We build equipment for circuit-board assembly lines. We need an enclosed transfer cell that lifts boards off a conveyor, turns them half round in their own plane and sets them down in the next station, work now done by hand.

1. Volume: 20 cells a year from our own machine shop. It has no welder, and no mould or die will be made at this volume.
2. Work: boards up to 1.5 kg, 50 to 330 mm wide and up to 330 mm long, loose or on 330 mm square trays, standing up to 12 mm above the belt.
3. Line: work arrives from the left, 900 mm above the floor, its front edge 280 mm behind the cell's front. Emptied trays leave to the right at the same height. Handover signals follow IPC-SMEMA-9851.
4. Station: it stands against the right side, 900 mm long, 800 mm deep and 1,150 mm high, open on top and towards the cell. The cell must guard both openings. Boards go down 320 mm in from the cell's side, 850 to 1,050 mm above the floor. The station's front has a recess for signal wiring beside the cell, 200 mm wide and 100 mm deep, from 800 to 1,050 mm high.
5. Rate: one board every 20 s, set down within 0.5 mm of the same place.
6. Size: at most 1,250 mm of line length on the floor, 1,000 mm deep with handles and 2,200 mm high; at most 350 kg, and movable by two people.
7. Supplies: 230 V single phase, 10 A, and air at 0.6 MPa, all from behind, since machines stand close on both sides.
8. Changeover: to another board width in ten minutes, with hand tools.
9. Safety: moving parts out of reach to ISO 13857, the board visible all the way, and a stop if the cell is opened or the station is missing. Neither an emergency stop nor a power cut may drop a board.
10. Boards are static-sensitive: whatever touches them must lead charge away.

**Design reasoning**

## What the path asks for

I measure from the cell's left side and the floor. A tray stopped with its centre at 875 mm leaves room for a stop inside the body. The placing point is 1,080 + 320 = 1,400 mm, so the head travels 525 mm. Boards travel with the cups at 1,130 mm, 80 mm above the highest set-down, and must come down to 850 mm.

The payload weighs only 15 N. The moving machinery decides the loads: I estimate 12 kg for the carriage, 4 for the lift slide and 3 for the head, so 20.5 kg with a board.

## A fixed beam instead of a swinging arm

An arm swinging between the two points would turn the board on the way. Its pivot would stand halfway, at 1,137 mm, which is inside the station. A beam that rises with its carriage would lift its own plate, rails and drive each time, and no brace could reach it. So the beam stays still, the carriage runs along it, and the lift rides on the carriage.

The beam stands on the deck on two profile columns, 160 by 80 and 80 by 80 mm, 625 mm high. Hanging it from the enclosure would put the drive forces into the door frames. At its right stop the carriage is 354 mm past the main column's centre: 201 N x 354 mm = 71 N m, or about 80 with the head's overhang. A runaway carriage on the absorbers adds 6.6 J / 7 mm x 730 mm = 690 N m. Even if the main column took it all, 770 N m / 120 mm / 2 = 3.2 kN would pull on each of two M8 screws, under their preload of about 11 kN. The 45 degree brace is there for stiffness, since the set-down has to repeat.

The beam is a 15 mm plate with a 40 by 120 profile behind it. Two size 15 rails lie 80 mm apart in milled beds. Even if all the weight hung at the head, 158 mm out, each of four blocks would carry 201 x 158 / 80 / 2 = 200 N in or out. The head's 137 mm offset to the right adds 201 x 137 / 63 / 2 = 219 N up or down, and the weight itself 50 N. That is little against the blocks' dynamic rating of about 11 kN.

## Driving the carriage

A 16 mm toothed belt pulls the carriage. At 500 mm/s a 10 mm lead screw would turn at 3,000 rpm, the belt pulley at 300. A 200 W servo gives 0.64 N m x 5 / 15.9 mm = 200 N, about 190 after losses. Accelerating 20.5 kg at 3 m/s² takes 62 N.

The working points lie 21 mm from the stops, and the limit switches trip 12 mm before them. An overrun brings ½ x 20.5 x 0.5² = 2.6 J, plus 570 N x 7 mm = 4 J from the drive. Two absorbers at each end take 11.8 J.

## Lifting without a taller cell

Set-down heights vary, so a plain air cylinder won't do. A 20 by 10 ball screw with a 400 W servo gives 2π x 1.27 N m / 10 mm x 0.9 = 718 N; slide, head and board weigh 83 N. That is generous. The screw can be driven backwards by the load, so the motor has a brake.

The screw lifts 300 mm, and a guided cylinder on the slide adds 50, which brings the cups down to 800 mm. A lift 50 mm longer would put its foot at 1,165 mm, while the cup stems turn beneath it at up to 1,210. Otherwise carriage and roof would have to rise by 50 mm.

## Holding and turning boards of any width

Four 20 mm cups, sealing on 18 mm at 60 kPa below ambient, hold 4 x 254 mm² x 0.06 = 61 N, four times the payload. Their stems slide in slotted arms. Pushed in, they span 46 mm, for the 50 mm board.

An air rotary table turns the head in about a second. A 330 mm square board of 1.5 kg has 0.027 kg m², frame and cups about 0.002. At twice the mean speed they end with ½ x 0.029 x 6.3² = 0.58 J, against absorbers for 0.8 J.

That board's corners swing 233 mm from its centre and would strike the main column at the pick point. Large boards, and narrow ones for which the head sits close to the column, are therefore turned over the station.

## A conveyor with one fixed edge

The front rail stays on the line's edge; the rear one moves 280 mm. Two linked screws of 2 mm lead move it and hold by themselves. One 25 W gear motor drives both belts through a square shaft, along which the rear pulley slides. Tray and board need 1.9 kg x 9.81 x 0.3 x 20 mm = 0.11 N m of its 2 N m.

## Enclosure and station guard

Without a welder, the frame is bolted 30 mm slotted profile on 60 mm base posts, with 5 mm polycarbonate in the slots; only the infeed pane is screwed on outside. The guard reaches 900 mm over the station, its underside at 1,158 mm. I put it at about 30 kg: 294 N x 450 mm / 760 mm = 174 N of pull, shared by two upper connectors and the roof sheet. Its connectors tighten from inside with the panes in place.

The infeed slot is 20 mm high, for which ISO 13857 asks 120 mm. The conveyor's pulley and idlers stay at least 122 mm behind it. The end rollers and the entry stop can't: they begin less than 20 mm behind it.

## Making twenty a year

Plates are milled from 6061, and where possible worked from one or two sides. Profiles are sawn and drilled in jigs. Covers and cabinet doors are laser-cut and folded, with open corners for the brake. The motor hood has a clip and vents, so it is printed in nylon. Guide strips and stop fingers are dissipative acetal.

Plates made separately can't share two tight dowel holes. Where a pair of pins joins two pieces, it gets one round hole and one slot that points at it. On the fixed rail the pins are 920 mm apart, and the slot leaves 1 mm either way.

Motors, gearbox, guides, screws, cylinders, cups, hinges, switches and controls are bought.

## Cables and hoses

Everything enters through the rear panel. Two hoses and three cables rise past the side column to a trough on the beam, then follow an energy chain to the carriage's junction box. A second chain serves the slide. Grommets in the deck lead down to the electrics.

## Assembly and service

The base comes first, with the electrics on their backplate. Front rail and columns are screwed to the deck on trestles, where its underside can be reached. Then come the rear rail, brace, beam, carriage, lift and head, and last the chamber, guard, panels and doors. The square shaft draws out to the rear for a conveyor belt change.

## Check against the brief

1. **Volume and shop:** met; nothing is welded or needs its own mould or die.
2. **Work:** met for size. The track opens from 51 to 331 mm, and the slot leaves 16 mm above the belt. The cups hold four times the payload's weight; whether a heavy board slips at the end of a turn is to be tested. At a friction of 0.5 they brake it with 46 N x 0.5 x 119 mm = 2.7 N m, so its 0.54 J need 0.2 rad, or 8 mm at the table's absorbers. If their stroke proves shorter, the turn must be slower. It needs throttles in any case: unchecked, the table's 2.7 N m would put 2.7 x π = 8.5 J into half a turn, against absorbers for 0.8 J. The model lacks them, and they must be added before release.
3. **Line:** 900 mm and 280 mm met; sockets and signal contacts are fitted, the handover to be tested.
4. **Station:** met for reach: the cups cover 808 to 1,130 mm at the placing point before a limit switch trips. The guard clears the station by only 8 mm, so its sag is to be measured. The signal box takes 140 of the recess's 200 mm width and, with its cables, 70 of its 100 mm depth, between 850 and 1,012 mm high.
5. **Rate:** moves take 8.1 s, 0.7 of them because the carriage keeps to 300 mm/s with a board, and a tray change 5.1 s, so 13.2 s with nothing overlapped. Ramps, vacuum and signals come on top; to be tested. Repeatability: missed as drawn. The track leaves the work 1 mm of play and the tray's nest leaves the board 10 by 6 mm, and nothing locates the board before the cups take it. A device that does so at the pick point has to be designed; then the set-down is to be tested.
6. **Size:** met: 1,095 mm on the floor, 884 deep with handles, 1,955 high. Mass is estimated at 280 kg, to be weighed. It rolls on four castors rated 120 kg each; moving by two people is to be tested.
7. **Supplies:** met; 1.5 kW is 6.5 A, and the regulator is set to 0.5 MPa.
8. **Changeover:** to be tested. The full range takes 140 turns of the handwheel, the price of screws that need no lock. The head is then reset with a hexagon key and the cups with a spanner.
9. **Safety:** infeed distance met at the drive, missed at the end rollers and at the entry stop, which comes down with 42 N. A tunnel with the same opening must reach 120 mm out from the slot, which takes 1,095 + 120 = 1,215 mm of line; how the conveyor before it reaches in has to be worked out. The model that follows has neither this tunnel nor the air tank named below nor the earth wire under 10; all three hold up its release, as do the throttles missing under 2 and the locating device missing under 5. The path is glazed, but from straight in front the main column can hide a small board at the pick point. The buyer is asked whether looking past the column will do. Five door switches, a docking switch and the emergency stop act on one safety relay, to be proved on the first cell. In a power cut the brake sets, the cylinder is held by a check valve and the vacuum valve stays open. The carriage has no brake; whether a heavy board stays on when it coasts onto its absorbers is to be tested. From 500 mm/s that takes 1.5 x 0.5² / (2 x 0.007) = 27 N sideways, too much for cups pressing with 61 - 15 = 46 N; with a board the controller keeps it to 300 mm/s, which takes 10 N. An emergency stop brakes as gently: the drive's stop ramp is set to 6.4 m/s², which takes 0.3² / (2 x 6.4) = 7 of the 12 mm between limit switch and stop. At the drive's full 570 N the board would need 570 / 20.5 x 1.5 = 42 N. Without a board, a carriage that trips the limit switch at 500 mm/s still meets the absorbers at 310 mm/s, with 1 J. Losing the air supply itself would still drop a board. A power cut may stop the compressor too, so that need is missed until the ejector has a tank behind a non-return valve, large enough to last until somebody has taken the board off; that time and the tank's size are to be worked out.
10. **Static:** missed in part. Belts, cups, guide strips and stop fingers are dissipative; plain acetal strips and fingers would keep their charge. No wire earths the head, the rear rail or the stop slides, so their paths to earth are to be measured. An earth wire must run through both chains to the cup frame; how its end follows the half turn, clear of the hoses and the table's shock absorbers, has to be worked out.

One more weak spot comes from the strong lift motor. At its peak it can press 2.1 kN on the lower stop. The foot block's two M6 screws hold 2 x 6 kN x 0.15 = 1.8 kN by friction, and its dowels take the rest. Tipping puts 2.1 kN x 34 / 8 / 2 = 4.5 kN on each screw, under its 6 kN preload.

design.py (build123d, millimetres) builds the pieces and their assembly, and ends with product, the parts list, where each made piece names the folder of its shop programs. Its other words: bodies: what moves as one, the first standing still; joins: how the copies of a body hold; joints: a tree, each at 0 in the pose drawn; stops: copies that meet at the end of a range; couples: gears, screws, belts and cables; cables: drawn only; order: each copy with the way it comes from, and how far; show: about six seconds of the product at work; yearly: how many are made in a year; spec: the ratings, loads, sizes and flows of such a product; turn: leaves its place by turning; drives: what moves each axis; tools: tool points with their payload. Part 1 of 5:

FILE: design.py
"""Enclosed circuit-board transfer cell: a belt-driven carriage on a braced beam carries a ball-screw lift
with a turning vacuum head, from an edge conveyor to the station under the side guard."""
import math
from collections import defaultdict
from contextlib import contextmanager
from functools import cache
from typing import NamedTuple

from build123d import *


X, Y, Z, ORIGIN = Vector(1, 0, 0), Vector(0, 1, 0), Vector(0, 0, 1), Vector()
CUT = Mode.SUBTRACT


class Screws(NamedTuple):
    """A pattern of like screws: where their heads bear, and the way their shanks point."""
    kind: str
    d: int
    length: int
    seats: list
    way: Vector


def both(size, about=0):
    return about - size, about + size


def grid(xs, ys, zs):
    xs, ys, zs = (v if hasattr(v, "__iter__") else [v] for v in (xs, ys, zs))
    return [Vector(x, y, z) for x in xs for y in ys for z in zs]


def row(count, pitch, about=0):
    return [about + (k - (count - 1) / 2) * pitch for k in range(count)]


def on_circle(d, about=0):
    """Coordinates of four holes at 45 degrees on a pitch circle."""
    return both(d / 2 * math.sqrt(0.5), about)


def middle(span):
    return (span[0] + span[1]) / 2


# ---------------------------------------------------------------- standard sizes
PITCH = {3: 0.5, 4: 0.7, 5: 0.8, 6: 1, 8: 1.25, 10: 1.5, 12: 1.75}
CLEARANCE = {3: 3.4, 4: 4.5, 5: 5.5, 6: 6.6, 8: 9}
COUNTERBORE = {4: 8, 5: 10, 6: 11, 8: 15}
STANDARD = {"Cap": "ISO4762", "Button": "ISO7380", "Flat": "ISO10642", "Set": "ISO4026"}
HEADS = {"Cap": {4: (7, 4), 5: (8.5, 5), 6: (10, 6), 8: (13, 8)},
         "Button": {3: (5.7, 1.65), 4: (7.6, 2.2), 6: (10.5, 3.3), 8: (14, 4.4)}}
SUNK_HEAD = 2.24  # ISO 10642 head, in diameters
NUTS = {3: (5.5, 2.4), 4: (7, 3.2), 6: (10, 5.2), 10: (14, 3), 12: (17, 4), 20: (24, 5), 22: (27, 6)}  # across flats, height
DOWELS, WASHER = {6: 16, 8: 20}, (6.4, 12, 1.6)  # ISO 2338 lengths; ISO 7089 M6
DOWEL_FLOAT, DOWEL_PLAY = 2, 0.04  # a dowel's slot is so much longer and wider than the pin; its width holds +-0.02
DRILL_POINT = 118
BAR, HEAVY = 30, 40  # cells of the two profile series, slot 8
SLOT_W, CORE_D, CORE_TAP, KEY_HOLE, PROFILE_R = 8.2, 6.8, 22, 6, 2
SLOTS = {BAR: (2.5, 8, 3, 6), HEAVY: (4, 10, 3.5, 7.5)}  # lip, half chamber, chamber wall, half core
HALF, POST = BAR / 2, 2 * BAR
TWIN = both(15)  # threads of a twin slot nut
SHEET, BRACKET_T, PLATE_T, THICK_T = 1.5, 2, 3, 5  # sheet gauges; the inside bend radius is one thickness
PANE_T, PANE_BITE, PANE_R, GASKET_T, CAP_T = 5, 7, 12, 2, 2
B608, B6002, B6805, B7002_PAIR = (8, 22, 7), (15, 32, 9), (25, 37, 7), (15, 32, 18)  # bore, outside, width
JOURNAL_TIGHT, SEAT_TIGHT, SLIP, END_FLOAT = 0.009, 0.01, 0.02, 1  # m5, M7, f7; room beside a floating bearing
SERVO, SERVO_PILOT, SERVO_PCD, SERVO_SHAFT = 60, 50, 70, 14  # 60 mm servo flange
RAIL_H, RAIL_SEAT, RAIL_PITCH, GUIDE_H, BLOCK_L, BLOCK_HOLES = 15, 10, 60, 28, 62, both(13)  # size 15 profile guide
BLOCKS = both(34)
BLOCK_SCREWS_AT = [b + h for b in BLOCKS for h in BLOCK_HOLES]
BLOCK_REACH = BLOCKS[1] + BLOCK_L / 2
RAIL_HALF, BLOCK_HALF = 7.5, 17
BUFFER_L, LEAD_IN = 12, 0.5
ABSORBER_D, ABSORBER_PITCH, ABSORBER_L, ABSORBER_STROKE = 10, 1, 46, 7  # M10 x 1 shock absorber
KEY, KEY_SUNK = (5, 25), 3  # DIN 6885 key for a 14 mm shaft
HUB_CLAMP = Screws("Cap", 4, 12, [Vector(11.5, 4)], -Y)  # across the slit of a clamp hub
CHAIN_W, CHAIN_H, CHAIN_END, CHAIN_HOLES = 48, 23, both(11), both(12)  # energy chain 38 x 18 inside, and its end bracket

# ---------------------------------------------------------------- cabinet, chamber and guard
WIDTH, HEIGHT = 1080, 1950
DEPTH = 800
CASTOR_H, FLOOR_T, DECK_T, DECK_Z = 62, 10, 12, 740
BASE_Z = (CASTOR_H + FLOOR_T, DECK_Z - DECK_T)
BASE_H = BASE_Z[1] - BASE_Z[0]
BASE_POSTS = grid((BAR, WIDTH - BAR), (BAR, DEPTH - BAR), 0)
FEET = grid((45, WIDTH - 45), both(300, DEPTH / 2), 0)  # levelling feet
POST_CORES = [Vector(-HALF, -HALF), Vector(HALF, HALF)]
LOWER_CORES = grid(both(HALF), -HALF, 0)
BEARERS_Y = (115, 330)
SILL_Z, SIDE_BAR_Z, GUARD_Z, FASCIA_Z, TRANSOM_Z, TOP_Z = DECK_Z + HALF, 1070, 1175, 1470, 1740, HEIGHT - HALF
GUARD_END, GUARD_MULLION_X, FASCIA_MULLION_X = 1980, 1325, 523
FACES_Y = (HALF, DEPTH - HALF)
GUARD_BAR_X = middle((WIDTH, GUARD_END - BAR))
BARREL_D, BARREL_AT, BARREL_DEEP, TEE_SHANK, TEE_DRAW = 10, 18, 22, 6, 0.5  # cross-bore connector of the guard's rails
DOCKING_AT, DOCKING_T = Vector(WIDTH - HALF, DEPTH - BAR, 1000), 13
GAP, DOOR_W, DOOR_OPENS = 3, 505, 110
GUARD_DOOR_W = GUARD_END - BAR - GUARD_MULLION_X - HALF - 2 * GAP
HINGE_OUT, LEAF_T, HINGE_HOLE = 6, 4, HALF + GAP / 2
HANDLE_PITCH, HANDLE_Z, GUARD_HANDLE_Z = 180, 1260, 1550
LEFT_HINGES, RIGHT_HINGES, GUARD_HINGES, CABINET_HINGES = (905, 1320), (1072, 1334, 1596), (1330, 1780), (135, 413, 651)
REAR_HINGES = (920, 1575)
CLIPS_X, CLIP_DROP = (*both(470, WIDTH / 2), *both(140, WIDTH / 2)), 12
ROOF_SEAM, ROOF_SINGLES, GUARD_ROOF_SINGLES, ROOF_TIES = 990, (60, 510, 960), (1520, 1920), (1020, 1110)
CABINET_DOOR = (WIDTH / 2 - HALF - POST - 2 * GAP, BASE_H - 2 * GAP)
LATCH_OFF, LATCH_Z, GAUGE_AT = 54, 468, Vector(945, 0, 310)
PANEL_Z, PANEL_LAP, PANEL_ROWS = middle(BASE_Z), 28, row(3, 290)
VENT, VENT_PITCH = (70, 6), 16
INLET_Z, MAINS_X, AIR_X, SOCKET_Z, LINE_SOCKETS_X, STOP_LINK_X = 110, 130, 960, 690, (200, 880), 790  # in the rear panel
SOCKET_FLANGE, SOCKET_CUT = (36, 2.5), 31  # AMP CPC 17-14, the socket of IPC-SMEMA-9851
GROMMETS = {"left": Vector(100, 60), "beam": Vector(505, 195), "belt": Vector(600, 400), "right": Vector(980, 60)}
GROMMET_D = 50
FASCIA = (FASCIA_MULLION_X - HALF - BAR, TRANSOM_Z - FASCIA_Z - BAR)
FASCIA_AT = Vector(BAR + FASCIA[0] / 2, 0, (FASCIA_Z + TRANSOM_Z) / 2)
CONTROLS, CONTROLS_AT, CONTROLS_WINDOW = (357, 113), Vector(265, 0, 1594), (325, 90)
ISOLATOR_X, STOP_BUTTON_X, BUTTON_HOLE, BUTTON_TRAVEL = -135, 135, 22.5, 4
SCREEN, SCREEN_CUT, SCREEN_STUDS = (157, 81), (128, 68), grid(both(72), 0, both(30))
HOOD_W, HOOD_DEEP, HOOD_HOLES = 350, 50, both(70)  # cover behind the fascia
HOOD_PLACE = Pos(FASCIA_AT + Y * (BAR + HOOD_DEEP)) * Rot(0, 0, 180)
HOOD_GLANDS, HOOD_EARTH = grid(row(5, 24, 146), HOOD_DEEP / 2, -FASCIA[1] / 2), Vector(215, SHEET, -40)
SIDE_PLATE, SIDE_BOX_AT, SIDE_WINDOW = (-114, 54, 81), Vector(1166, 0, 931), (36, 50)
BOARD, BOARD_HOLES, STANDOFF = (80, 114, 1.6), (both(31), both(49)), 20  # relay board
BOARD_PLUGS = [(0, 46), (0, -24), (10, -44), (-10, -44)]  # inputs, brake, first contact, second contact
SIDE_COVER, SIDE_PORT_Z, SIDE_PORT_D = (104, 150, 2 * STANDOFF + BOARD[2] + SHEET), 64, 8

FLOOR_SCREWS = Screws("Flat", 8, 25, [p + c for p in BASE_POSTS for c in POST_CORES] + [Vector(WIDTH / 2, HALF)], Z)
DECK_SCREWS = FLOOR_SCREWS._replace(length=30, way=-Z)
BEARER_SCREWS = [Screws("Flat", 6, 20, grid((320, 650, 820), y + HALF, 0), -Z) for y in BEARERS_Y]
SILL_SCREWS = [Screws("Flat", 6, 20, grid(both(360, WIDTH / 2), y, -DECK_T), Z) for y in FACES_Y]
FASCIA_SCREWS = [Screws("Button", 6, 10, grid(both(200), HALF, s * (FASCIA[1] / 2 - SHEET)), Z * s) for s in both(1)]
HOOD_SCREWS = [Screws("Button", 6, 10, grid(HOOD_HOLES, HOOD_DEEP - SHEET, z), Y) for z in both(FASCIA[1] / 2 + HALF)]
SOCKET_SCREWS = Screws("Button", 3, 10, grid(both(14.3), both(14.3), SOCKET_FLANGE[1]), -Z)
INFEED_SCREWS = [Screws("Button", 6, 14, grid(-PANE_T, y, both(110, middle((SILL_Z, SIDE_BAR_Z)))), X) for y in FACES_Y]
DOCKING_SCREWS = Screws("Cap", 6, 20, grid(0, -DOCKING_T, TWIN), Y)
CONTROLS_SCREWS = Screws("Button", 4, 10, grid(both(171), -PLATE_T, both(49)), Y)
SIDE_PLATE_SCREWS = Screws("Button", 6, 12, grid(WIDTH - HALF - SIDE_BOX_AT.X, -THICK_T, row(3, 64)), Y)
BOARD_SCREWS = Screws("Button", 3, 8, grid(BOARD_HOLES[0], 0, BOARD_HOLES[1]), Y)
SPACER_SCREWS = Screws("Button", 3, 10, grid(BOARD_HOLES[0], -THICK_T, BOARD_HOLES[1]), Y)
STRIKE, STRIKE_SCREWS = (70, 50), Screws("Button", 6, 10, grid(0, PLATE_T, TWIN), -Y)
CAM_Y = both(1.5, BAR + PLATE_T + 2.1)  # the latch cam passes 0.6 behind the strike
KEEPER_T, SWITCH_T, SWITCH_LEAD = 5, 17, -25
KEEPER_SCREWS = Screws("Flat", 6, 12, grid(TWIN, KEEPER_T, -BAR - GAP), -Y)
LATCH_SCREWS = Screws("Button", 4, 6, grid(0, SHEET, (-62, -20)), -Y)

# ---------------------------------------------------------------- backplate, from its face at floor level
BACKPLATE_AT = Vector(0, DEPTH - POST - THICK_T, 0)
BACKPLATE_Z, UPPER_ROW, DUCT_Z, LOWER_ROW = (130, 650), 500, 370, 250
DIN_X, DIN_L, DUCT_L, DUCT_PITCH = 390, 600, 900, 20  # 35 mm top-hat rail, EN 60715
GEAR = {"Breaker": ([120], 36, 84, 72), "Contactor": ([180, 240], 45, 78, 86), "Safety relay": ([300], 45, 100, 114),
        "Power supply": ([380], 63, 125, 114), "Controller": ([520], 182, 90, 86), "Speed controller": ([660], 45, 100, 95),
        "Terminal strip": ([200], 200, 50, 48), "Mains filter": ([740], 50, 90, 60), "Servo drive": ([820, 900], 45, 150, 135),
        "Valve block": ([900], 76, 60, 44), "Fuse block": ([420], 45, 70, 76)}  # places along x, width, height, depth
LOWER_GEAR = ("Terminal strip", "Fuse block", "Valve block")
RELAY_BOARD_X, EAR = 780, 8
REGULATOR_AT, REGULATOR_HOLES = Vector(980, 0, LOWER_ROW), grid(both(27), -3, 0)
BACKPLATE_SCREWS = [Screws("Button", 6, 12, grid(x, 0, (160, 620)), Y) for x in (POST - HALF, WIDTH - POST + HALF)]
DIN_HOLES, DUCT_HOLES, DUCT_SLOT = both(294), both(430), 8
GEAR_SCREWS = Screws("Button", 4, 8, [
    *grid([DIN_X + x for x in DIN_HOLES], -1, (UPPER_ROW, LOWER_ROW)), *grid([WIDTH / 2 + x for x in DUCT_HOLES], -2, DUCT_Z),
    *(REGULATOR_AT + p for p in REGULATOR_HOLES),
    *(p for name, z in (("Mains filter", UPPER_ROW), ("Servo drive", UPPER_ROW), ("Valve block", LOWER_ROW))
      for p in grid(GEAR[name][0], -3, both(GEAR[name][2] / 2 + EAR, z)))], Y)
EARTH_AT, LUG_T, LUG_L, EARTH_LEVEL = Vector(200, 0, 160), 1.5, 16, 95
FLOOR_EARTH, DECK_EARTH, PANEL_EARTH, DOOR_EARTH_Z = Vector(320, 640), Vector(260, 520), Vector(100, 0, 150 - PANEL_Z), 210
EARTH_SCREW = Screws("Button", 4, 8, [Y * -LUG_T], Y)

# ---------------------------------------------------------------- conveyor, from the fixed rail's inner face at belt height
CONVEYOR_AT = Vector(0, 280, 900)
TRACK, TRACK_TRAVEL = 331, 280  # for work 330 down to 50 wide; the head is set over the middle of the track
RAIL_X, RAIL_T, RAIL_TOP, RAIL_LOW, RAIL_FOOT = (2, WIDTH - 2), 12, -5, -125, DECK_Z - CONVEYOR_AT.Z
BACK_Y, BACK_X, BACK_TOP, BACK_LUG = 400, (36, 990), -45, (30, 15)
WIDTH_Z, WIDTH_SCREWS_X, RODS_X, ROD_D, ROD_SEAT, WIDTH_LEAD = -95, (738, 270), (85, 930), 16, 4, 2
BUSHING_D, BUSHING_HOLES, LEAD_NUT_D, LEAD_NUT_HOLES = 28, both(19), 22, both(16)
GEAR_MOTOR_AT, GEAR_OFFSET, GEAR_PCD, GEAR_PILOT = Vector(176, -RAIL_T, -88), 15, 94, 34
SHAFT_AT = Vector(GEAR_MOTOR_AT.X, 0, GEAR_MOTOR_AT.Z + GEAR_OFFSET)
SQUARE, SQUARE_BORE, SHAFT_START, SHAFT_BORE, PULLEY_SET = 14, 14.15, -6, (10, 30), 14
PULLEY_R, ROLLER_R, EDGE_BELT_T, EDGE_BELT_Y = 20, 10, 1, (1, 6)
PULLEY_STEPS = [(B6805[0] - 0.03, -7, 0), (28, 0, 1), (2 * PULLEY_R, 1, 6.5), (44, 6.5, 8), (30, 8, 20)]  # diameter, from, to
ROLLER_Z = -EDGE_BELT_T - ROLLER_R
IDLER_Z = ROLLER_Z - 2 * ROLLER_R - EDGE_BELT_T
END_ROLLERS, IDLERS = grid((13, WIDTH - 13), 0, ROLLER_Z), grid(both(28, SHAFT_AT.X), 0, IDLER_Z)
IDLER_TRAVEL = 28  # drawn at mid-slot; pushed together, the idlers take up 35 mm of belt
BED_L, BED_Z, GUIDE_TOP, GUIDE_LEAD = 1010, (-19, -EDGE_BELT_T), 7, (22, 6)
INFEED_SLOT = ((-10, TRACK + 10), (-4, 16))  # 20 high, for which ISO 13857 asks 120 to the drive's nips
HANDWHEEL_Y, HANDWHEEL_SET, LINK_BELT_Y, LINK_BELT_W, LINK_SET = -14, -24, BACK_Y + 21, 10, 12
LINK_IDLER, LINK_IDLER_TRAVEL = Vector(WIDTH_SCREWS_X[0] - 60, 0, WIDTH_Z + 6.5), 10  # takes up the 4 mm that a 1040 belt has over
ENTRY_STOP_AT, STOP_STROKE = Vector(36, -RAIL_T, 22), 20
RAIL_PORT, RAIL_PORT_D = Vector(786, 0, -58), 14
SENSOR_REACH, SENSOR_OUT, SENSOR_HOLE, SENSOR_SHIFT, SENSOR_BRACKET_W = 32.5, 20, 12.5, 14, 52
TRAY_BRACKETS = [Pos(92, 0, -66), Pos(WIDTH_SCREWS_X[0], 0, -34) * Rot(0, 180, 0), Pos(975, 0, -66)]  # the middle one hangs over the handwheel
TRAY, TRAY_NEST, TRAY_X, PCB = (330, 330, 3), 1, 400, (250, 200, 1.6)  # the work
PICK_X, STATION_POST = 875, 5
STATION_STOP_AT = Vector(PICK_X + TRAY[0] / 2 + STATION_POST, 0, -65)


class Guided(NamedTuple):
    """Catalogue sizes of a guided air cylinder."""
    bore: int
    stroke: int
    width: int
    thick: int
    length: int
    rod: int
    rods: tuple
    holes: tuple
    rows: tuple
    screw: int
    face: int


STOP_CYLINDER = Guided(12, STOP_STROKE, 58, 26, 55, 8, both(20.5), both(11.5), (-45,), 4, 13)
HEAD_CYLINDER = Guided(25, 50, 93, 42, 104, 16, both(32), both(18), (-20, -80), 6, 16)

RAIL_FOOT_SCREWS = Screws("Cap", 6, 25, grid((120, 400, 680, 960), -RAIL_T / 2, RAIL_FOOT - DECK_T), Z)
RAIL_DOWELS = grid((80, 1000), -RAIL_T / 2, RAIL_FOOT)
BACK_FOOT_SCREWS = Screws("Cap", 6, 25, grid((BACK_X[0] + 10, BACK_X[1] - 10), BACK_Y + RAIL_T / 2, RAIL_FOOT + BACK_LUG[1]), -Z)
RING_SCREWS = Screws("Button", 4, 8, grid([x + h for x in WIDTH_SCREWS_X for h in both(14)], 0, WIDTH_Z), -Y)  # their heads keep the 608s in
ROD_SCREWS = [Screws("Button", 8, 20, grid(RODS_X, y, WIDTH_Z), way) for y, way in ((-RAIL_T, Y), (BACK_Y + RAIL_T, -Y))]
GEAR_MOTOR_SCREWS = Screws("Cap", 5, 60, grid(on_circle(GEAR_PCD, GEAR_MOTOR_AT.X), -RAIL_T - 50, on_circle(GEAR_PCD, GEAR_MOTOR_AT.Z)), Y)
FLANGE_SCREWS = Screws("Cap", 4, 16, grid([x + h for xs, hs in ((RODS_X, BUSHING_HOLES), (WIDTH_SCREWS_X, LEAD_NUT_HOLES))
                                           for x in xs for h in hs], RAIL_T + 6, WIDTH_Z), -Y)
BED_SCREWS = Screws("Button", 4, 16, grid(row(4, 300, WIDTH / 2), EDGE_BELT_Y[1], ROLLER_Z), -Y)
GUIDE_SCREWS = Screws("Button", 4, 20, grid(row(4, 280, WIDTH / 2), -RAIL_T / 2, GUIDE_TOP), -Z)
STOP_SCREWS = Screws("Cap", 4, 35, grid(STOP_CYLINDER.holes, STOP_CYLINDER.thick, STOP_CYLINDER.rows), -Y)
FINGER_T, FINGER_W = 10, 36
FINGER_SCREWS = Screws("Cap", 4, 16, grid(STOP_CYLINDER.holes, 0, FINGER_T), -Z)
ABOUT_TURN = Rot(0, 0, 180)
OPPOSITE = Pos(WIDTH, 0, 0) * ABOUT_TURN  # takes the fixed rail's fittings to the moving rail
STOP_PLACES = {"entry stop": Pos(ENTRY_STOP_AT) * ABOUT_TURN, "station stop": Pos(STATION_STOP_AT)}

# ---------------------------------------------------------------- beam, from its plate's back at the drive pulley's axis
BEAM_AT = Vector(600, 235, 1470)
BEAM_X, BEAM_Z, BEAM_T = (-32, 802), (-105, 65), 15
SHELF_X, COLUMN_CAP_X, SHELF_Y, SHELF_TOP = (188, BEAM_X[1]), (-65, 40), (-BEAM_T - 2 * HEAVY, -BEAM_T), BEAM_Z[0] + BEAM_T
COLUMN_Y, MAIN_COLUMN_X, SIDE_COLUMN_X, COLUMN_FOOT = middle(SHELF_Y), 330, -25, DECK_Z - BEAM_AT.Z
MAIN_CORES, SIDE_CORES = grid(both(1.5 * HEAVY), both(HEAVY / 2), 0), grid(both(HEAVY / 2), both(HEAVY / 2), 0)
COLUMN_CORES = [c + Vector(x, COLUMN_Y) for x, cores in ((MAIN_COLUMN_X, MAIN_CORES), (SIDE_COLUMN_X, SIDE_CORES)) for c in cores]
DOWEL_CORES = [Vector(s, s) for s in both(HEAVY / 2)]
COLUMN_DOWELS = [[c + Vector(MAIN_COLUMN_X, COLUMN_Y, z) for c in DOWEL_CORES] for z in (COLUMN_FOOT, BEAM_Z[0])]
RIBS_X, RIB_H, RIB_DEEP, RIB_TOE, RIB_PORT, RIB_PORT_D = (-24, 197, 595), 135, 76, (18, 55), Vector(0, -25, 34), 32
BRACE_RUN, BRACE_WAY, BRACE_ACROSS = 334, (X + Z).normalized(), (X - Z).normalized()
BRACE_L = BRACE_RUN * math.sqrt(2)
BRACE_FOOT = Vector(MAIN_COLUMN_X + 2 * HEAVY, 0, BEAM_Z[0] - BRACE_RUN)
TRACK_X, X_RAILS_Z, X_RAIL_L, X_RAIL_HOLES = (40, 760), both(HEAVY), 716, row(12, RAIL_PITCH)
RAIL_BED, BED_W = HEAVY - 1.5, 16  # milled beds; each rail lies against the lower shoulder
BELT_PITCH, BELT_TEETH, BELT_R, BELT_T, BELT_W = 5, 20, 15.1, 1.6, 16
BELT_Y, IDLER_X, IDLER_SLEEVE = HEAVY + 1.5 + BELT_W / 2, 782, 25
CHEEK_X, CHEEK_T, CHEEK_H, DRIVE_PLATE_T = (-32, 36), 12, 64, 20
GEARBOX_Y, GEARBOX_L, GEARBOX_PILOT = 74, 85, 40  # its shaft passes right through the pulley
KEY_Z, PULLEY_HUB = -20, (11, 21)
ABSORBER_Y, ABSORBERS_Z, ABSORBER_EAR = CHEEK_H + DRIVE_PLATE_T / 2, both(60), (6, 69)
IDLER_BLOCK, IDLER_SEAT = (17, CHEEK_H + DRIVE_PLATE_T, ABSORBER_EAR[1], 30), 37  # half length, height, half width, half gap
TROUGH_X, TROUGH_Y, TROUGH_Z, TROUGH_BRACKETS_X, TROUGH_BRACKET_W = (240, 800), (-13, 57), (77, 97), (350, 645), 46
NIP_GUARD, NIP_GUARDS_X = ((-28, 10), (0, 16), both(12.5)), (48, 750)  # clear of the belt jaw with the absorbers pushed home
TRUNK_D = (8, 8, 6, 5, 6)  # two hoses; motor, encoder and signal cables
TRUNK_LANES = [sum(TRUNK_D[:k]) + (d - sum(TRUNK_D)) / 2 for k, d in enumerate(TRUNK_D)]
ANCHOR_AT, X_CHAIN_R, X_CHAIN_BEND = Vector(252, 30, TROUGH_Z[0] + SHEET), 75, 407  # the transfer's energy chain


def on_brace(along, across, y=0):
    return BRACE_FOOT + BRACE_WAY * along + BRACE_ACROSS * across + Y * y


COLUMN_FOOT_SCREWS = Screws("Cap", 8, 30, [c + Z * (COLUMN_FOOT - DECK_T) for c in COLUMN_CORES], Z)
COLUMN_TOP_SCREWS = Screws("Cap", 8, 25, [c + Z * (BEAM_Z[0] + 6) for c in COLUMN_CORES], -Z)
SHELF_SCREWS = Screws("Cap", 6, 20, grid((12, 30, 230, 420, 560, 760), -7, BEAM_Z[0] + BEAM_T / 2), -Y)
RIB_PLACES = [Pos(x, -BEAM_T, SHELF_TOP) for x in RIBS_X]
RIB_SCREWS = [Screws("Cap", 6, 20, grid(0, 8, (65, 105)), -Y), Screws("Cap", 6, 20, grid(0, -60, -8), Z)]
TRACK_SCREWS = Screws("Cap", 6, 25, grid((117, 228, 460, 680), -BEAM_T, X_RAILS_Z), Y)
BRACE_TOP_SCREWS = Screws("Cap", 6, 25, [on_brace(BRACE_L - 60 + s, t) for t in both(HEAVY / 2) for s in TWIN], -Y)
BRACE_LOW_SCREWS = Screws("Cap", 6, 16, [on_brace(60 + s, t, THICK_T - BEAM_T) for t in both(HEAVY / 2) for s in TWIN], -Y)
BRACE_COLUMN_SCREWS = Screws("Cap", 6, 16, grid(BRACE_FOOT.X - HEAVY / 2, THICK_T - BEAM_T, row(4, 30, BRACE_FOOT.Z)), -Y)
X_RAIL_SCREWS = Screws("Cap", 4, 20, grid([middle(TRACK_X) + x for x in X_RAIL_HOLES], RAIL_BED + RAIL_SEAT, X_RAILS_Z), -Y)
CHEEK_SCREWS = Screws("Cap", 6, 25, grid((-5, 25), -BEAM_T, 0), Y)
DRIVE_PLATE_SCREWS = Screws("Cap", 5, 30, grid(both(16), CHEEK_H + DRIVE_PLATE_T, 0), -Y)
CHEEK_PLACES = [Pos(0, 0, z) for z in X_RAILS_Z]
GEARBOX_HOLES = on_circle(52)
GEARBOX_SCREWS = Screws("Cap", 5, 20, grid(GEARBOX_HOLES, CHEEK_H, GEARBOX_HOLES), Y)
IDLER_BLOCK_SCREWS = Screws("Cap", 6, 25, grid(IDLER_X, -BEAM_T, both(20)), Y)
IDLER_SCREW = Screws("Cap", 8, 40, grid(IDLER_X, IDLER_SEAT + IDLER_SLEEVE, 0), -Y)
JACK_SCREWS = Screws("Set", 10, 50, grid(TRACK_X[1] + 50, HEAVY / 2, X_RAILS_Z), -X)
NIP_SCREW = Screws("Button", 6, 25, [Y * NIP_GUARD[1][1]], -Y)
TROUGH_BRACKET_SCREWS = Screws("Button", 6, 12, grid(both(11), -BEAM_T - BRACKET_T, 36), Y)
TROUGH_SCREWS = Screws("Button", 4, 10, grid(both(12), 2, TROUGH_Z[0] + SHEET), -Z)
ANCHOR_SCREWS = Screws("Button", 4, 8, grid(0, CHAIN_HOLES, -SHEET), Z)

# ---------------------------------------------------------------- carriage, from its plate's back at belt height
CARRIAGE_T, CARRIAGE_HALF, LIFT_HALF = 15, 69, 48
CARRIAGE_AT = Vector(848, BEAM_AT.Y + RAIL_BED + GUIDE_H + CARRIAGE_T, BEAM_AT.Z)
BUFFERS_X = (CHEEK_X[1] + BUFFER_L, IDLER_X - IDLER_BLOCK[0] - BUFFER_L)  # tips of the shock absorbers
OVERRUN, LIFT_OVERRUN = 12, 8  # from limit switch to stop; with a board the drives halt in 7 and 2 mm
TRANSFER = [BEAM_AT.X - CARRIAGE_AT.X + x - half for x, half in zip(BUFFERS_X, both(CARRIAGE_HALF))]
X_BLOCKS = both(31.5)  # their screws stand clear of the lift's rails
LIFT_STROKE, LIFT_LEAD, SCREW_Y, END_BLOCK_Y = 300, 10, 68, 106
FOOT_BLOCK_Z = (-255, -239)
SLIDE_Z = FOOT_BLOCK_Z[1] + BUFFER_L + BLOCK_REACH + LIFT_STROKE
HEAD_BLOCK_Z = (SLIDE_Z + BLOCK_REACH + BUFFER_L, SLIDE_Z + BLOCK_REACH + BUFFER_L + 36)
CARRIAGE_TAPER = (56, -200)
Z_RAILS_X, Z_RAIL_L, Z_RAIL_HOLES = both(30), 452, row(8, RAIL_PITCH)
Z_RAIL_Z = (FOOT_BLOCK_Z[1] + HEAD_BLOCK_Z[0]) / 2
STAND_H, STAND_SPIGOT, STAND_PILOT = 44, (89.2, 10), (56, 4)
THRUST_RECESS, THRUST_TOP = -12, -14  # floor of the stand's recess and top of the bearings, from the block's top
RETAINER, RETAINER_BORE, RETAINER_NOSE = (54, -11.2, -6.2), 27, 31.8  # its flange stays 0.8 off the floor, more than the pair's tolerance
STAND_AT = Vector(0, SCREW_Y, HEAD_BLOCK_Z[1])
COUPLING_Z, COUPLING_HUBS, STAND_PORT, STAND_PORT_D = -2.5, ((0, 13), (21, 34)), Vector(8, 0, 24), 16
MOTOR_HOOD_H, MOTOR_HOOD_WALL, LIFT_MOTOR_L, TRANSFER_MOTOR_L = 138, 3, 120, 80
JAW_HALF, JAW_Y, JAW_LOW, JAW_PLATE_T = 25, (-CARRIAGE_T - 24.5, -CARRIAGE_T), -9, 5
JAW_TOP, JAW_BED, JAW_GROOVES, JAW_GROOVE = BELT_R + BELT_T - 0.2, JAW_Y[0] + BELT_W, row(9, BELT_PITCH), (3, 2.2)  # 5M teeth
BOX_X, BOX_Z, BOX_DEEP, BOX_TAB = (-181, -81), (105, 265), 80, (-69, -52, 8, 73)
BOX_PORT = Vector(-131, 0, 150)
CHAIN_FLANGE_AT = Vector(BOX_X[1], BEAM_AT.Y + ANCHOR_AT.Y - CARRIAGE_AT.Y, ANCHOR_AT.Z + CHAIN_H / 2 + 2 * X_CHAIN_R)
Z_CHAIN_BEND, Z_CHAIN_R = Vector(-52, 190, -35), 100  # the lift's energy chain hangs behind the transfer motor
CHAIN_ARM, CHAIN_FOOT, CHAIN_FEET_Z = (210, 52), (38, 16), (89, -55)  # reach and rise; length and half width; on box and slide
MOTOR_PLUG_AT, MOTOR_PLUG = Vector(-46, -60, 76), (20, 72)
TRANSFER_SENSORS_X = (BUFFERS_X[0] + OVERRUN, 130, 640, BUFFERS_X[1] - OVERRUN)  # limit, home, over the neighbour, limit

CARRIAGE_SCREWS = Screws("Cap", 4, 12, grid([x + h for x in X_BLOCKS for h in BLOCK_HOLES], -7.5, [z + h for z in X_RAILS_Z for h in BLOCK_HOLES]), -Y)
JAW_SCREWS = Screws("Cap", 5, 20, grid(both(14), -6, 0), -Y)
BELT_CLAMP_SCREWS = Screws("Flat", 3, 12, grid((*both(17.5), *both(7.5)), -CARRIAGE_T - 4.8, JAW_TOP + JAW_PLATE_T), -Z)
Z_RAIL_SCREWS = Screws("Cap", 4, 16, grid(Z_RAILS_X, RAIL_SEAT, [Z_RAIL_Z + z for z in Z_RAIL_HOLES]), -Y)
END_BLOCK_SCREWS = [Screws("Cap", 6, 20, grid(both(22), -8, middle(FOOT_BLOCK_Z)), Y),
                    Screws("Cap", 6, 20, grid(row(3, 36), -8, both(10, middle(HEAD_BLOCK_Z))), Y)]
END_BLOCK_DOWELS = [grid(both(38), 0, middle(FOOT_BLOCK_Z)), grid(both(18), 0, middle(HEAD_BLOCK_Z))]
RAIL_DATUMS, DATUM_PROUD = grid(both(Z_RAILS_X[1] - RAIL_HALF - 3), 0, both(180, Z_RAIL_Z)), 3  # pins that the lift's rails are pushed against
LIFT_COVER_SCREWS = [Screws("Button", 4, 8, grid(both(22), END_BLOCK_Y + SHEET, middle(z)), -Y) for z in (FOOT_BLOCK_Z, HEAD_BLOCK_Z)]
STAND_SCREWS = Screws("Cap", 5, 30, grid(both(35), both(11), 20), -Z)
RETAINER_SCREWS = Screws("Flat", 4, 12, grid(on_circle(43), on_circle(43), RETAINER[2]), -Z)
SERVO_SCREWS = Screws("Cap", 5, 20, grid(on_circle(SERVO_PCD), on_circle(SERVO_PCD), -8), Z)
MOTOR_HOOD_SCREWS = [Screws("Button", 4, 10, grid(0, s * LIFT_HALF, STAND_H - 5), Y * -s) for s in both(1)]
LIFT_MOTOR_PLACE = Pos(0, 0, STAND_H) * Rot(180, 0, 0)
BOX_BRACKET_SCREWS = Screws("Cap", 5, 12, grid(-60, THICK_T, (18, 54)), -Y)
BOX_SCREWS = Screws("Button", 4, 10, grid(both(38, middle(BOX_X)), THICK_T, both(68, middle(BOX_Z))), -Y)
CHAIN_FLANGE_SCREWS = Screws("Button", 4, 10, grid(4, 0, both(16)), -X)
CHAIN_FOOT_SCREWS = Screws("Cap", 4, 12, grid(PLATE_T, both(9), 30), -X)

# ---------------------------------------------------------------- lift slide, from the face on its blocks; head, from the cup lips
SLIDE_AT, SLIDE_T = CARRIAGE_AT + Vector(0, GUIDE_H, SLIDE_Z), 12
HEAD_AT, HEAD_SHIFT = Vector(985, CONVEYOR_AT.Y + TRAY[1] / 2, 1150), TRACK_TRAVEL / 2
SLIDE_OUTLINE = [(-47, -BLOCK_REACH), (53, -BLOCK_REACH, 7), (53, -205), (88, -290), (186, -290), (186, -190),
                 (168, -76), (98, -36), (47, -36, 7), (47, BLOCK_REACH), (-47, BLOCK_REACH)]
NUT_Y, NUT_D, NUT_PCD, NUT_BLOCK = SCREW_Y - GUIDE_H, 36, 47, (36, 66, 16)
BELT_LEVEL = -204  # the lift's lowest place over the conveyor: with the cylinder out, the stems are 8 of their 10 mm in
LIFT_SENSORS_Z = [SLIDE_Z + z for z in (NUT_BLOCK[2] - LIFT_OVERRUN, -50, BELT_LEVEL - NUT_BLOCK[2],
                                        LIFT_OVERRUN - LIFT_STROKE - NUT_BLOCK[2])]  # limit, home, belt level, limit
CUP_FRAME_Z, STEM_PORT_Z, FRAME_POST = (32, 38), 54, (50, 12, 25)
HUB_Z, HUB_D, HUB_H, TABLE_H, HEAD_PLATE_T = CUP_FRAME_Z[1] + FRAME_POST[2], 56, 21, 57, 10
HUB_TOP, PORT_Z = HUB_Z + HUB_H, HUB_Z + 10
HEAD_PLATE_Z = (HUB_TOP + TABLE_H, HUB_TOP + TABLE_H + HEAD_PLATE_T)
ARM_ROOT, ARM_ANGLE, ARM_W, ARM_SLOT, CUP_OUT = (15, 13), 25, 26, (100, 10.5), 90  # at the roots, four cups fit on work 50 wide
QUARTERS = ((1, 1), (-1, 1), (-1, -1), (1, -1))
ARM_WAY = X.rotate(Axis.Z, ARM_ANGLE)
ARMS = [(Vector(x * ARM_ROOT[0], y * ARM_ROOT[1]), Vector(x * ARM_WAY.X, y * ARM_WAY.Y)) for x, y in QUARTERS]  # root and way
PORTS = [Vector(q).normalized() for q in QUARTERS]
CYLINDER_PLACE = Pos(HEAD_AT.X - SLIDE_AT.X, SLIDE_T, HEAD_AT.Z + HEAD_PLATE_Z[1] + HEAD_CYLINDER.face - SLIDE_AT.Z) * Rot(0, 180, 0)
CYLINDER_Y = SLIDE_AT.Y + SLIDE_T + HEAD_CYLINDER.thick / 2 - HEAD_AT.Y
HEAD_VALVES_AT, EJECTOR_AT, EJECTOR = Vector(130, SLIDE_T, -125), Vector(70, SLIDE_T, -138), (24, 80, 60)
TABLE_HALF, TABLE_HOLES, TABLE_PORT_Z = (63.5, 35), [way * 18 for way in (X, Y, -X, -Y)], 38
CHAIN_ARMS = {"transfer": CARRIAGE_AT + Vector(Z_CHAIN_BEND.X - Z_CHAIN_R - CHAIN_H / 2 - PLATE_T, THICK_T, CHAIN_FEET_Z[0]),
              "lift": SLIDE_AT + Vector(Z_CHAIN_BEND.X + Z_CHAIN_R + CHAIN_H / 2, SLIDE_T, CHAIN_FEET_Z[1])}

SLIDE_SCREWS = Screws("Cap", 4, 16, grid([x + h for x in Z_RAILS_X for h in BLOCK_HOLES], SLIDE_T, BLOCK_SCREWS_AT), -Y)
SLIDE_DATUMS = grid(Z_RAILS_X[0] + BLOCK_HALF + 3, 0, BLOCKS)  # pins that lie against the left blocks
NUT_BLOCK_SCREWS, NUT_BLOCK_DOWELS = Screws("Cap", 6, 65, grid(both(28), NUT_BLOCK[1], both(8)), -Y), grid(both(17), SLIDE_T, -8)
BALL_NUT_SCREWS = Screws("Cap", 6, 20, grid(on_circle(NUT_PCD), on_circle(NUT_PCD, NUT_Y), NUT_BLOCK[2] + 10), -Z)
CYLINDER_SCREWS = Screws("Cap", 6, 55, grid(HEAD_CYLINDER.holes, HEAD_CYLINDER.thick, HEAD_CYLINDER.rows), -Y)
HEAD_VALVE_SCREWS = Screws("Button", 4, 10, [at + p for at, height in ((HEAD_VALVES_AT, GEAR["Valve block"][2]), (EJECTOR_AT, EJECTOR[1]))
                                             for p in grid(0, 3, both(height / 2 + EAR))], -Y)
HEAD_PLATE_SCREWS = Screws("Flat", 6, 20, grid(HEAD_CYLINDER.holes, CYLINDER_Y, HEAD_PLATE_Z[0]), Z)
TABLE_BASE_HOLES = (both(54), both(20))
TABLE_SCREWS = Screws("Cap", 6, 20, grid(*TABLE_BASE_HOLES, HEAD_PLATE_Z[1] + WASHER[2]), -Z)
HUB_SCREWS = Screws("Cap", 5, 30, [p + Z * HUB_Z for p in TABLE_HOLES[::2]], Z)
FRAME_SCREWS = Screws("Cap", 5, 60, [p + Z * CUP_FRAME_Z[0] for p in TABLE_HOLES[1::2]], Z)


# ================================================================ features
def facing(at, way, side=None):
    """The place whose z axis points along way."""
    return Plane(Vector(at), x_dir=side, z_dir=way).location


def point(place, at):
    return (place * Pos(Vector(at))).position


def heading(place, way):
    return point(place, way) - place.position


def moved(screws, *places):
    return screws._replace(seats=[point(p, s) for p in places for s in screws.seats], way=heading(places[0], screws.way))


def block(xs, ys, zs, mode=Mode.ADD):
    with Locations((middle(xs), middle(ys), middle(zs))):
        Box(*(abs(b - a) for a, b in (xs, ys, zs)), mode=mode)


def rounds(d, starts, way, length, mode=Mode.ADD, end_d=None):
    """Cylinders, or cones down to end_d, from each start along way."""
    base = (Align.CENTER, Align.CENTER, Align.MIN)
    with Locations(*(facing(s, way) for s in (starts if isinstance(starts, list) else [starts]))):
        if end_d is None:
            Cylinder(d / 2, length, align=base, mode=mode)
        else:
            Cone(d / 2, end_d / 2, length, align=base, mode=mode)


def drill(d, starts, way, depth):
    rounds(d, starts, way, depth, CUT)


def blind(d, starts, way, depth):
    """Drilled holes that end in the drill's point."""
    drill(d, starts, way, depth)
    rounds(d, [s + way * depth for s in starts], way, d / 2 / math.tan(math.radians(DRILL_POINT / 2)), CUT, 0)


def seat(d, starts, way, depth):
    """Fitted bores with a lead-in chamfer."""
    drill(d, starts, way, depth)
    rounds(d + 2 * LEAD_IN, starts, way, LEAD_IN, CUT, d)


def ream(d, starts, way, through=0):
    """Dowel holes H7: through a plate of that thickness, or blind for half a pin."""
    depth = through or DOWELS[d] / 2 + 2
    seat(d, starts, way, depth)
    if not through:
        blind(d, starts, way, depth)


def locate(d, pins, way, through):
    """Takes a pair of dowels in a plate: the first floats in a slot that points at the second's reamed hole."""
    floating, fixed = pins
    mouth = Plane(floating, x_dir=fixed - floating, z_dir=way)
    length, width = d + DOWEL_FLOAT, d + DOWEL_PLAY
    ream(d, [fixed], way, through)
    extrude(mouth * slots([ORIGIN], length, width), through, mode=CUT)
    extrude(mouth * slots([ORIGIN], length + 2 * LEAD_IN, width + 2 * LEAD_IN), LEAD_IN, taper=45, mode=CUT)


def clear(*patterns, sunk=False):
    """Clearance holes; countersunk for flat heads, counterbored if sunk."""
    for s in patterns:
        drill(CLEARANCE[s.d], s.seats, s.way, s.length)
        if s.kind == "Flat":
            rounds(SUNK_HEAD * s.d, s.seats, s.way, (SUNK_HEAD - 1) * s.d / 2, CUT, s.d)
        elif sunk:
            drill(COUNTERBORE[s.d], s.seats, -s.way, 4 * s.d)


def tap(*patterns, through=False):
    """Threads that reach two pitches past the screws' tips, in holes drilled three pitches deeper."""
    for s in patterns:
        pitch = PITCH[s.d]
        drill(s.d, s.seats, s.way, s.length + (3 * s.d if through else 2 * pitch))
        if not through:
            blind(s.d - pitch, s.seats, s.way, s.length + 5 * pitch)


def stud(d, length, seats, way):
    """The threaded stems of bought parts."""
    return Screws("Set", d, length, seats, way)


def outline(corners):
    """A polygon; a corner's third number is its radius."""
    area = sum(a[0] * b[1] - a[1] * b[0] for a, b in zip(corners, [*corners[1:], corners[0]]))
    with BuildSketch(mode=Mode.PRIVATE) as sketch:
        Polygon(*(c[:2] for c in corners[::1 if area > 0 else -1]), align=None)
        for c in corners:
            if len(c) > 2:
                fillet(sketch.vertices().sort_by_distance((c[0], c[1], 0))[0], c[2])
    return sketch.sketch


def symmetric(half):
    """A right half's corners, followed by their mirror images."""
    return [*half, *((-c[0], *c[1:]) for c in half[::-1])]


def rectangle(us, vs, radius=None):
    return outline([(us[i], vs[j], radius)[:3 if radius else 2] for i, j in ((0, 0), (1, 0), (1, 1), (0, 1))])


def slots(centres, length, width, angle=0):
    with BuildSketch(mode=Mode.PRIVATE) as sketch:
        with Locations(*centres):
            SlotOverall(length, width, rotation=angle)
    return sketch.sketch


def prism(sketch, axis, span, mode=Mode.ADD):
    """Extrudes a sketch in (y, z), (x, z) or (x, y) over a span of X, Y or Z."""
    plane = Plane.YZ if axis == X else Plane.XZ if axis == Y else Plane.XY
    extrude(Pos(axis * span[0]) * (plane * sketch), span[1] - span[0], dir=axis, mode=mode)


def turned(corners, mode=Mode.ADD):
    """Revolves (radius, z) corners about Z."""
    revolve(Plane.XZ * outline(corners), Axis.Z, mode=mode)


def stepped(steps, bore=0, mode=Mode.ADD):
    """A shaft or sleeve along Z from (diameter, from, to) steps."""
    turned([(bore / 2, steps[0][1]), *((d / 2, z) for d, *ends in steps for z in ends), (bore / 2, steps[-1][2])], mode)


def folded(line, thickness):
    """The section of a sheet folded square along a line, with the metal to its left."""
    line = [Vector(p) for p in line]
    lefts = [Z.cross(b - a).normalized() * thickness for a, b in zip(line, line[1:])]
    near, far = [tuple(line[0])[:2]], [tuple(line[0] + lefts[0])[:2]]
    for corner, before, after in zip(line[1:], lefts, lefts[1:]):
        outside = before.cross(after).Z > 0
        near.append((corner.X, corner.Y, thickness * (2 if outside else 1)))
        far.append((*tuple(corner + before + after)[:2], thickness * (1 if outside else 2)))
    return outline([*near, tuple(line[-1])[:2], tuple(line[-1] + lefts[-1])[:2], *far[::-1]])


def pan(width, height, deep):
    """A sheet whose face lies on y = 0, with four flanges folded toward +Y."""
    w, h, relief = width / 2, height / 2, 2 * SHEET
    prism(folded([(-w, deep), (-w, 0), (w, 0), (w, deep)], SHEET), Z, both(h - relief))
    prism(folded([(deep, h), (0, h), (0, -h), (deep, -h)], SHEET), X, both(w - relief))


def belt_section(wheels, thickness):
    """A belt laid anticlockwise round (u, v, radius) wheels; a negative radius bears on its back."""
    with BuildSketch(mode=Mode.PRIVATE) as sketch:
        for lift, mode in ((thickness, Mode.ADD), (0, CUT)):
            rims = [(Vector(u, v), r + lift - thickness * (r < 0)) for u, v, r in wheels]
            runs = []
            for (a, ra), (b, rb) in zip(rims, rims[1:] + rims[:1]):
                out = (b - a).normalized().rotate(Axis.Z, -math.degrees(math.acos((ra - rb) / (b - a).length)))
                runs.append((a + out * ra, b + out * rb))
            with BuildLine():
                for (start, end), (onward, _) in zip(runs, runs[1:] + runs[:1]):
                    Line(start, end)
                    TangentArc(end, onward, tangent=end - start)
            make_face(mode=mode)
    return sketch.sketch


@cache
def profile_section(cell, nx, ny):
    """Slotted aluminium profile of nx by ny cells."""
    lip, chamber, wall, core = SLOTS[cell]
    top = cell / 2
    knee = top - lip - wall
    floor, neck = chamber - knee + core, top - chamber - lip
    slot = outline(symmetric([(SLOT_W / 2, top), (SLOT_W / 2, top - lip), (chamber, top - lip), (chamber, knee), (floor, core)]))
    quarter = [(neck, top - lip), (neck, floor + top - core - neck), (top - core, floor)]
    void = outline(symmetric(quarter + [(u, -v) for u, v in quarter[::-1]]))
    xs, ys = row(nx, cell), row(ny, cell)
    cuts = [(slot, 0, grid(xs, ys[-1], 0)), (slot, 180, grid(xs, ys[0], 0)), (slot, 90, grid(xs[0], ys, 0)), (slot, 270, grid(xs[-1], ys, 0)),
            (void, 0, grid(row(nx - 1, cell), ys, 0)), (void, 90, grid(xs, row(ny - 1, cell), 0)),
            (rectangle(both(top - core), both(top - core)), 0, grid(row(nx - 1, cell), row(ny - 1, cell), 0))]
    with BuildSketch(mode=Mode.PRIVATE) as sketch:
        RectangleRounded(nx * cell, ny * cell, PROFILE_R)
        for shape, angle, centres in cuts:
            if centres:
                with Locations(*centres):
                    add(shape, rotation=angle, mode=CUT)
        with GridLocations(cell, cell, nx, ny):
            Circle(CORE_D / 2, mode=CUT)
    return sketch.sketch


def profile(length, cells=(BAR, 1, 1), cores=(ORIGIN,), keys_x=(), keys_y=()):
    """A length of profile along Z: cores tapped M8 at both ends, and cross holes for the connectors' key."""
    with BuildPart() as part:
        extrude(profile_section(*cells), length)
        if cores:
            drill(8, list(cores), Z, CORE_TAP)
            drill(8, [c + Z * length for c in cores], -Z, CORE_TAP)
        for way, keys in ((X, keys_x), (Y, keys_y)):
            if keys:
                drill(KEY_HOLE, [k - way * POST for k in keys], way, 2 * POST)
    return part.part


# ================================================================ cabinet
def make_floor_plate():
    with BuildPart() as part:
        prism(rectangle((0, WIDTH), (0, DEPTH), PROFILE_R), Z, (0, FLOOR_T))
        clear(FLOOR_SCREWS)
        tap(stud(10, FLOOR_T, BASE_POSTS, Z), through=True)  # castor stems
        tap(stud(4, FLOOR_T, [FLOOR_EARTH], Z), through=True)
        drill(13, FEET, Z, FLOOR_T)
    return part.part


def make_deck():
    conveyor, beam = (at - Z * DECK_Z for at in (CONVEYOR_AT, BEAM_AT))
    with BuildPart() as part:
        prism(rectangle((0, WIDTH), (0, DEPTH), PROFILE_R), Z, (-DECK_T, 0))
        clear(DECK_SCREWS, *BEARER_SCREWS, *SILL_SCREWS, moved(COLUMN_FOOT_SCREWS, Pos(beam)))
        clear(moved(RAIL_FOOT_SCREWS, Pos(conveyor)))
        tap(moved(BACK_FOOT_SCREWS, Pos(conveyor)), stud(4, DECK_T, [DECK_EARTH], -Z), through=True)
        locate(6, [conveyor + p for p in RAIL_DOWELS], -Z, DECK_T)
        locate(8, [beam + p for p in COLUMN_DOWELS[0]], -Z, DECK_T)
        drill(GROMMET_D, list(GROMMETS.values()), -Z, DECK_T)
    return part.part


def make_base_post():
    return profile(BASE_H, (BAR, 2, 2), POST_CORES, keys_y=grid(both(HALF), 0, BASE_H - POST + HALF))


def make_base_mullion():
    return profile(BASE_H)


def make_base_rail():
    keys = grid(0, -HALF, [y - POST + h for y in BEARERS_Y for h in both(HALF)])
    return profile(DEPTH - 2 * POST, (BAR, 2, 2), LOWER_CORES, keys_x=keys)


def make_deck_bearer():
    return profile(WIDTH - 2 * POST, (BAR, 2, 2), LOWER_CORES)

def panel_screws(span):
    return [Screws("Button", 6, 10, grid(x, -SHEET, PANEL_ROWS), Y) for x in both(span / 2 - POST + HALF)]


def cabinet_panel(span):
    """A vented panel over the posts of one side."""
    prism(rectangle(both(span / 2 - POST + PANEL_LAP), both(BASE_H / 2 - 1), 3), Y, (-SHEET, 0))
    prism(slots([(x, z) for x in both(span / 4) for z0 in both(220) for z in row(5, VENT_PITCH, z0)], *VENT), Y, (-SHEET, 0), CUT)
    drill(CLEARANCE[4], PANEL_EARTH, -Y, SHEET)
    clear(*panel_screws(span))


def make_side_panel():
    with BuildPart() as part:
        cabinet_panel(DEPTH)
    return part.part


def make_rear_panel():
    """All services come in here, so that the sides can stand against the neighbouring machines."""
    def holes(xs, z):
        return grid([WIDTH / 2 - x for x in xs], -SHEET, z - PANEL_Z)

    with BuildPart() as part:
        cabinet_panel(WIDTH)
        drill(20.5, holes((MAINS_X, AIR_X), INLET_Z), Y, SHEET)
        drill(SENSOR_HOLE, holes([STOP_LINK_X], SOCKET_Z), Y, SHEET)
        drill(SOCKET_CUT, holes(LINE_SOCKETS_X, SOCKET_Z), Y, SHEET)
        clear(moved(SOCKET_SCREWS, *(facing(p, -Y, X) for p in holes(LINE_SOCKETS_X, SOCKET_Z))))
    return part.part


def cabinet_door_at(side):
    return Vector(WIDTH / 2 + side * (HALF + GAP + CABINET_DOOR[0] / 2), 0, PANEL_Z)


def door_earth(side):
    return Vector(side * (CABINET_DOOR[0] / 2 - SHEET), HALF, DOOR_EARTH_Z - PANEL_Z)


def cabinet_door(side):
    """A folded door, hinged on the left (-1) or on the right (1)."""
    latch = Vector(WIDTH / 2 + side * LATCH_OFF, 0, LATCH_Z) - cabinet_door_at(side)
    hinge_x = side * (CABINET_DOOR[0] / 2 - HALF)
    pan(*CABINET_DOOR, BAR)
    drill(CLEARANCE[6], grid(hinge_x, 0, [z + t - PANEL_Z for z in CABINET_HINGES for t in TWIN]), Y, SHEET)
    drill(14.5, latch, Y, SHEET)
    drill(CLEARANCE[4], door_earth(side), X * side, SHEET)
    clear(moved(LATCH_SCREWS, Pos(latch)))


def make_left_cabinet_door():
    with BuildPart() as part:
        cabinet_door(-1)
    return part.part


def make_right_cabinet_door():
    with BuildPart() as part:
        cabinet_door(1)
        drill(20.5, GAUGE_AT - cabinet_door_at(1), Y, SHEET)
    return part.part


def make_strike_plate():
    with BuildPart() as part:
        prism(rectangle(both(STRIKE[0] / 2), both(STRIKE[1] / 2), 3), Y, (0, PLATE_T))
        clear(STRIKE_SCREWS)
    return part.part


def make_backplate():
    with BuildPart() as part:
        prism(rectangle((BAR, WIDTH - BAR), BACKPLATE_Z, 3), Y, (0, THICK_T))
        clear(*BACKPLATE_SCREWS)
        tap(GEAR_SCREWS, moved(EARTH_SCREW, Pos(EARTH_AT)), moved(BOARD_SCREWS, Pos(RELAY_BOARD_X, 0, LOWER_ROW)), through=True)
    return part.part


def make_relay_board():
    with BuildPart() as part:
        prism(rectangle(both(BOARD[0] / 2), both(BOARD[1] / 2)), Z, (0, BOARD[2]))
        drill(3.2, grid(*BOARD_HOLES, 0), Z, BOARD[2])
    return part.part


# ================================================================ chamber, guard and doors
def corner_post(long_rails, side_rails, foot=DECK_Z):
    keys_x, keys_y = (grid(0, 0, [z - foot for z in zs]) for zs in (long_rails, side_rails))
    return profile(HEIGHT - foot, cores=(), keys_x=keys_x, keys_y=keys_y)


def make_front_left_post():
    return corner_post((SILL_Z, FASCIA_Z, TRANSOM_Z, TOP_Z), (SILL_Z, SIDE_BAR_Z, TOP_Z))


def make_rear_left_post():
    return corner_post((SILL_Z, TRANSOM_Z, TOP_Z), (SILL_Z, SIDE_BAR_Z, TOP_Z))


def make_right_post():
    return corner_post((SILL_Z, TRANSOM_Z, TOP_Z), (SILL_Z, TOP_Z))


def make_guard_post():
    return corner_post((GUARD_Z, TOP_Z), (GUARD_Z, TOP_Z), GUARD_Z - HALF)


def stile_length(low, high):
    return high - low - 3 * BAR - 2 * GAP


LENGTHS = {"Long rail": WIDTH - 2 * BAR, "Front transom": WIDTH - 2 * BAR,
           "Top rail": WIDTH - 2 * BAR, "Side rail": DEPTH - 2 * BAR, "Roof bar": DEPTH - 2 * BAR,
           "Fascia rail": FASCIA[0] + BAR, "Fascia mullion": FASCIA[1], "Guard mullion": TOP_Z - GUARD_Z - BAR,
           **dict.fromkeys(("Guard front rail", "Guard rear rail", "Guard sill"), GUARD_END - BAR - WIDTH),
           "Tall stile": stile_length(SILL_Z, TRANSOM_Z), "Short stile": stile_length(SILL_Z, FASCIA_Z),
           "Guard stile": stile_length(GUARD_Z, TOP_Z), "Base rail": DEPTH - 2 * POST, "Deck bearer": WIDTH - 2 * POST}
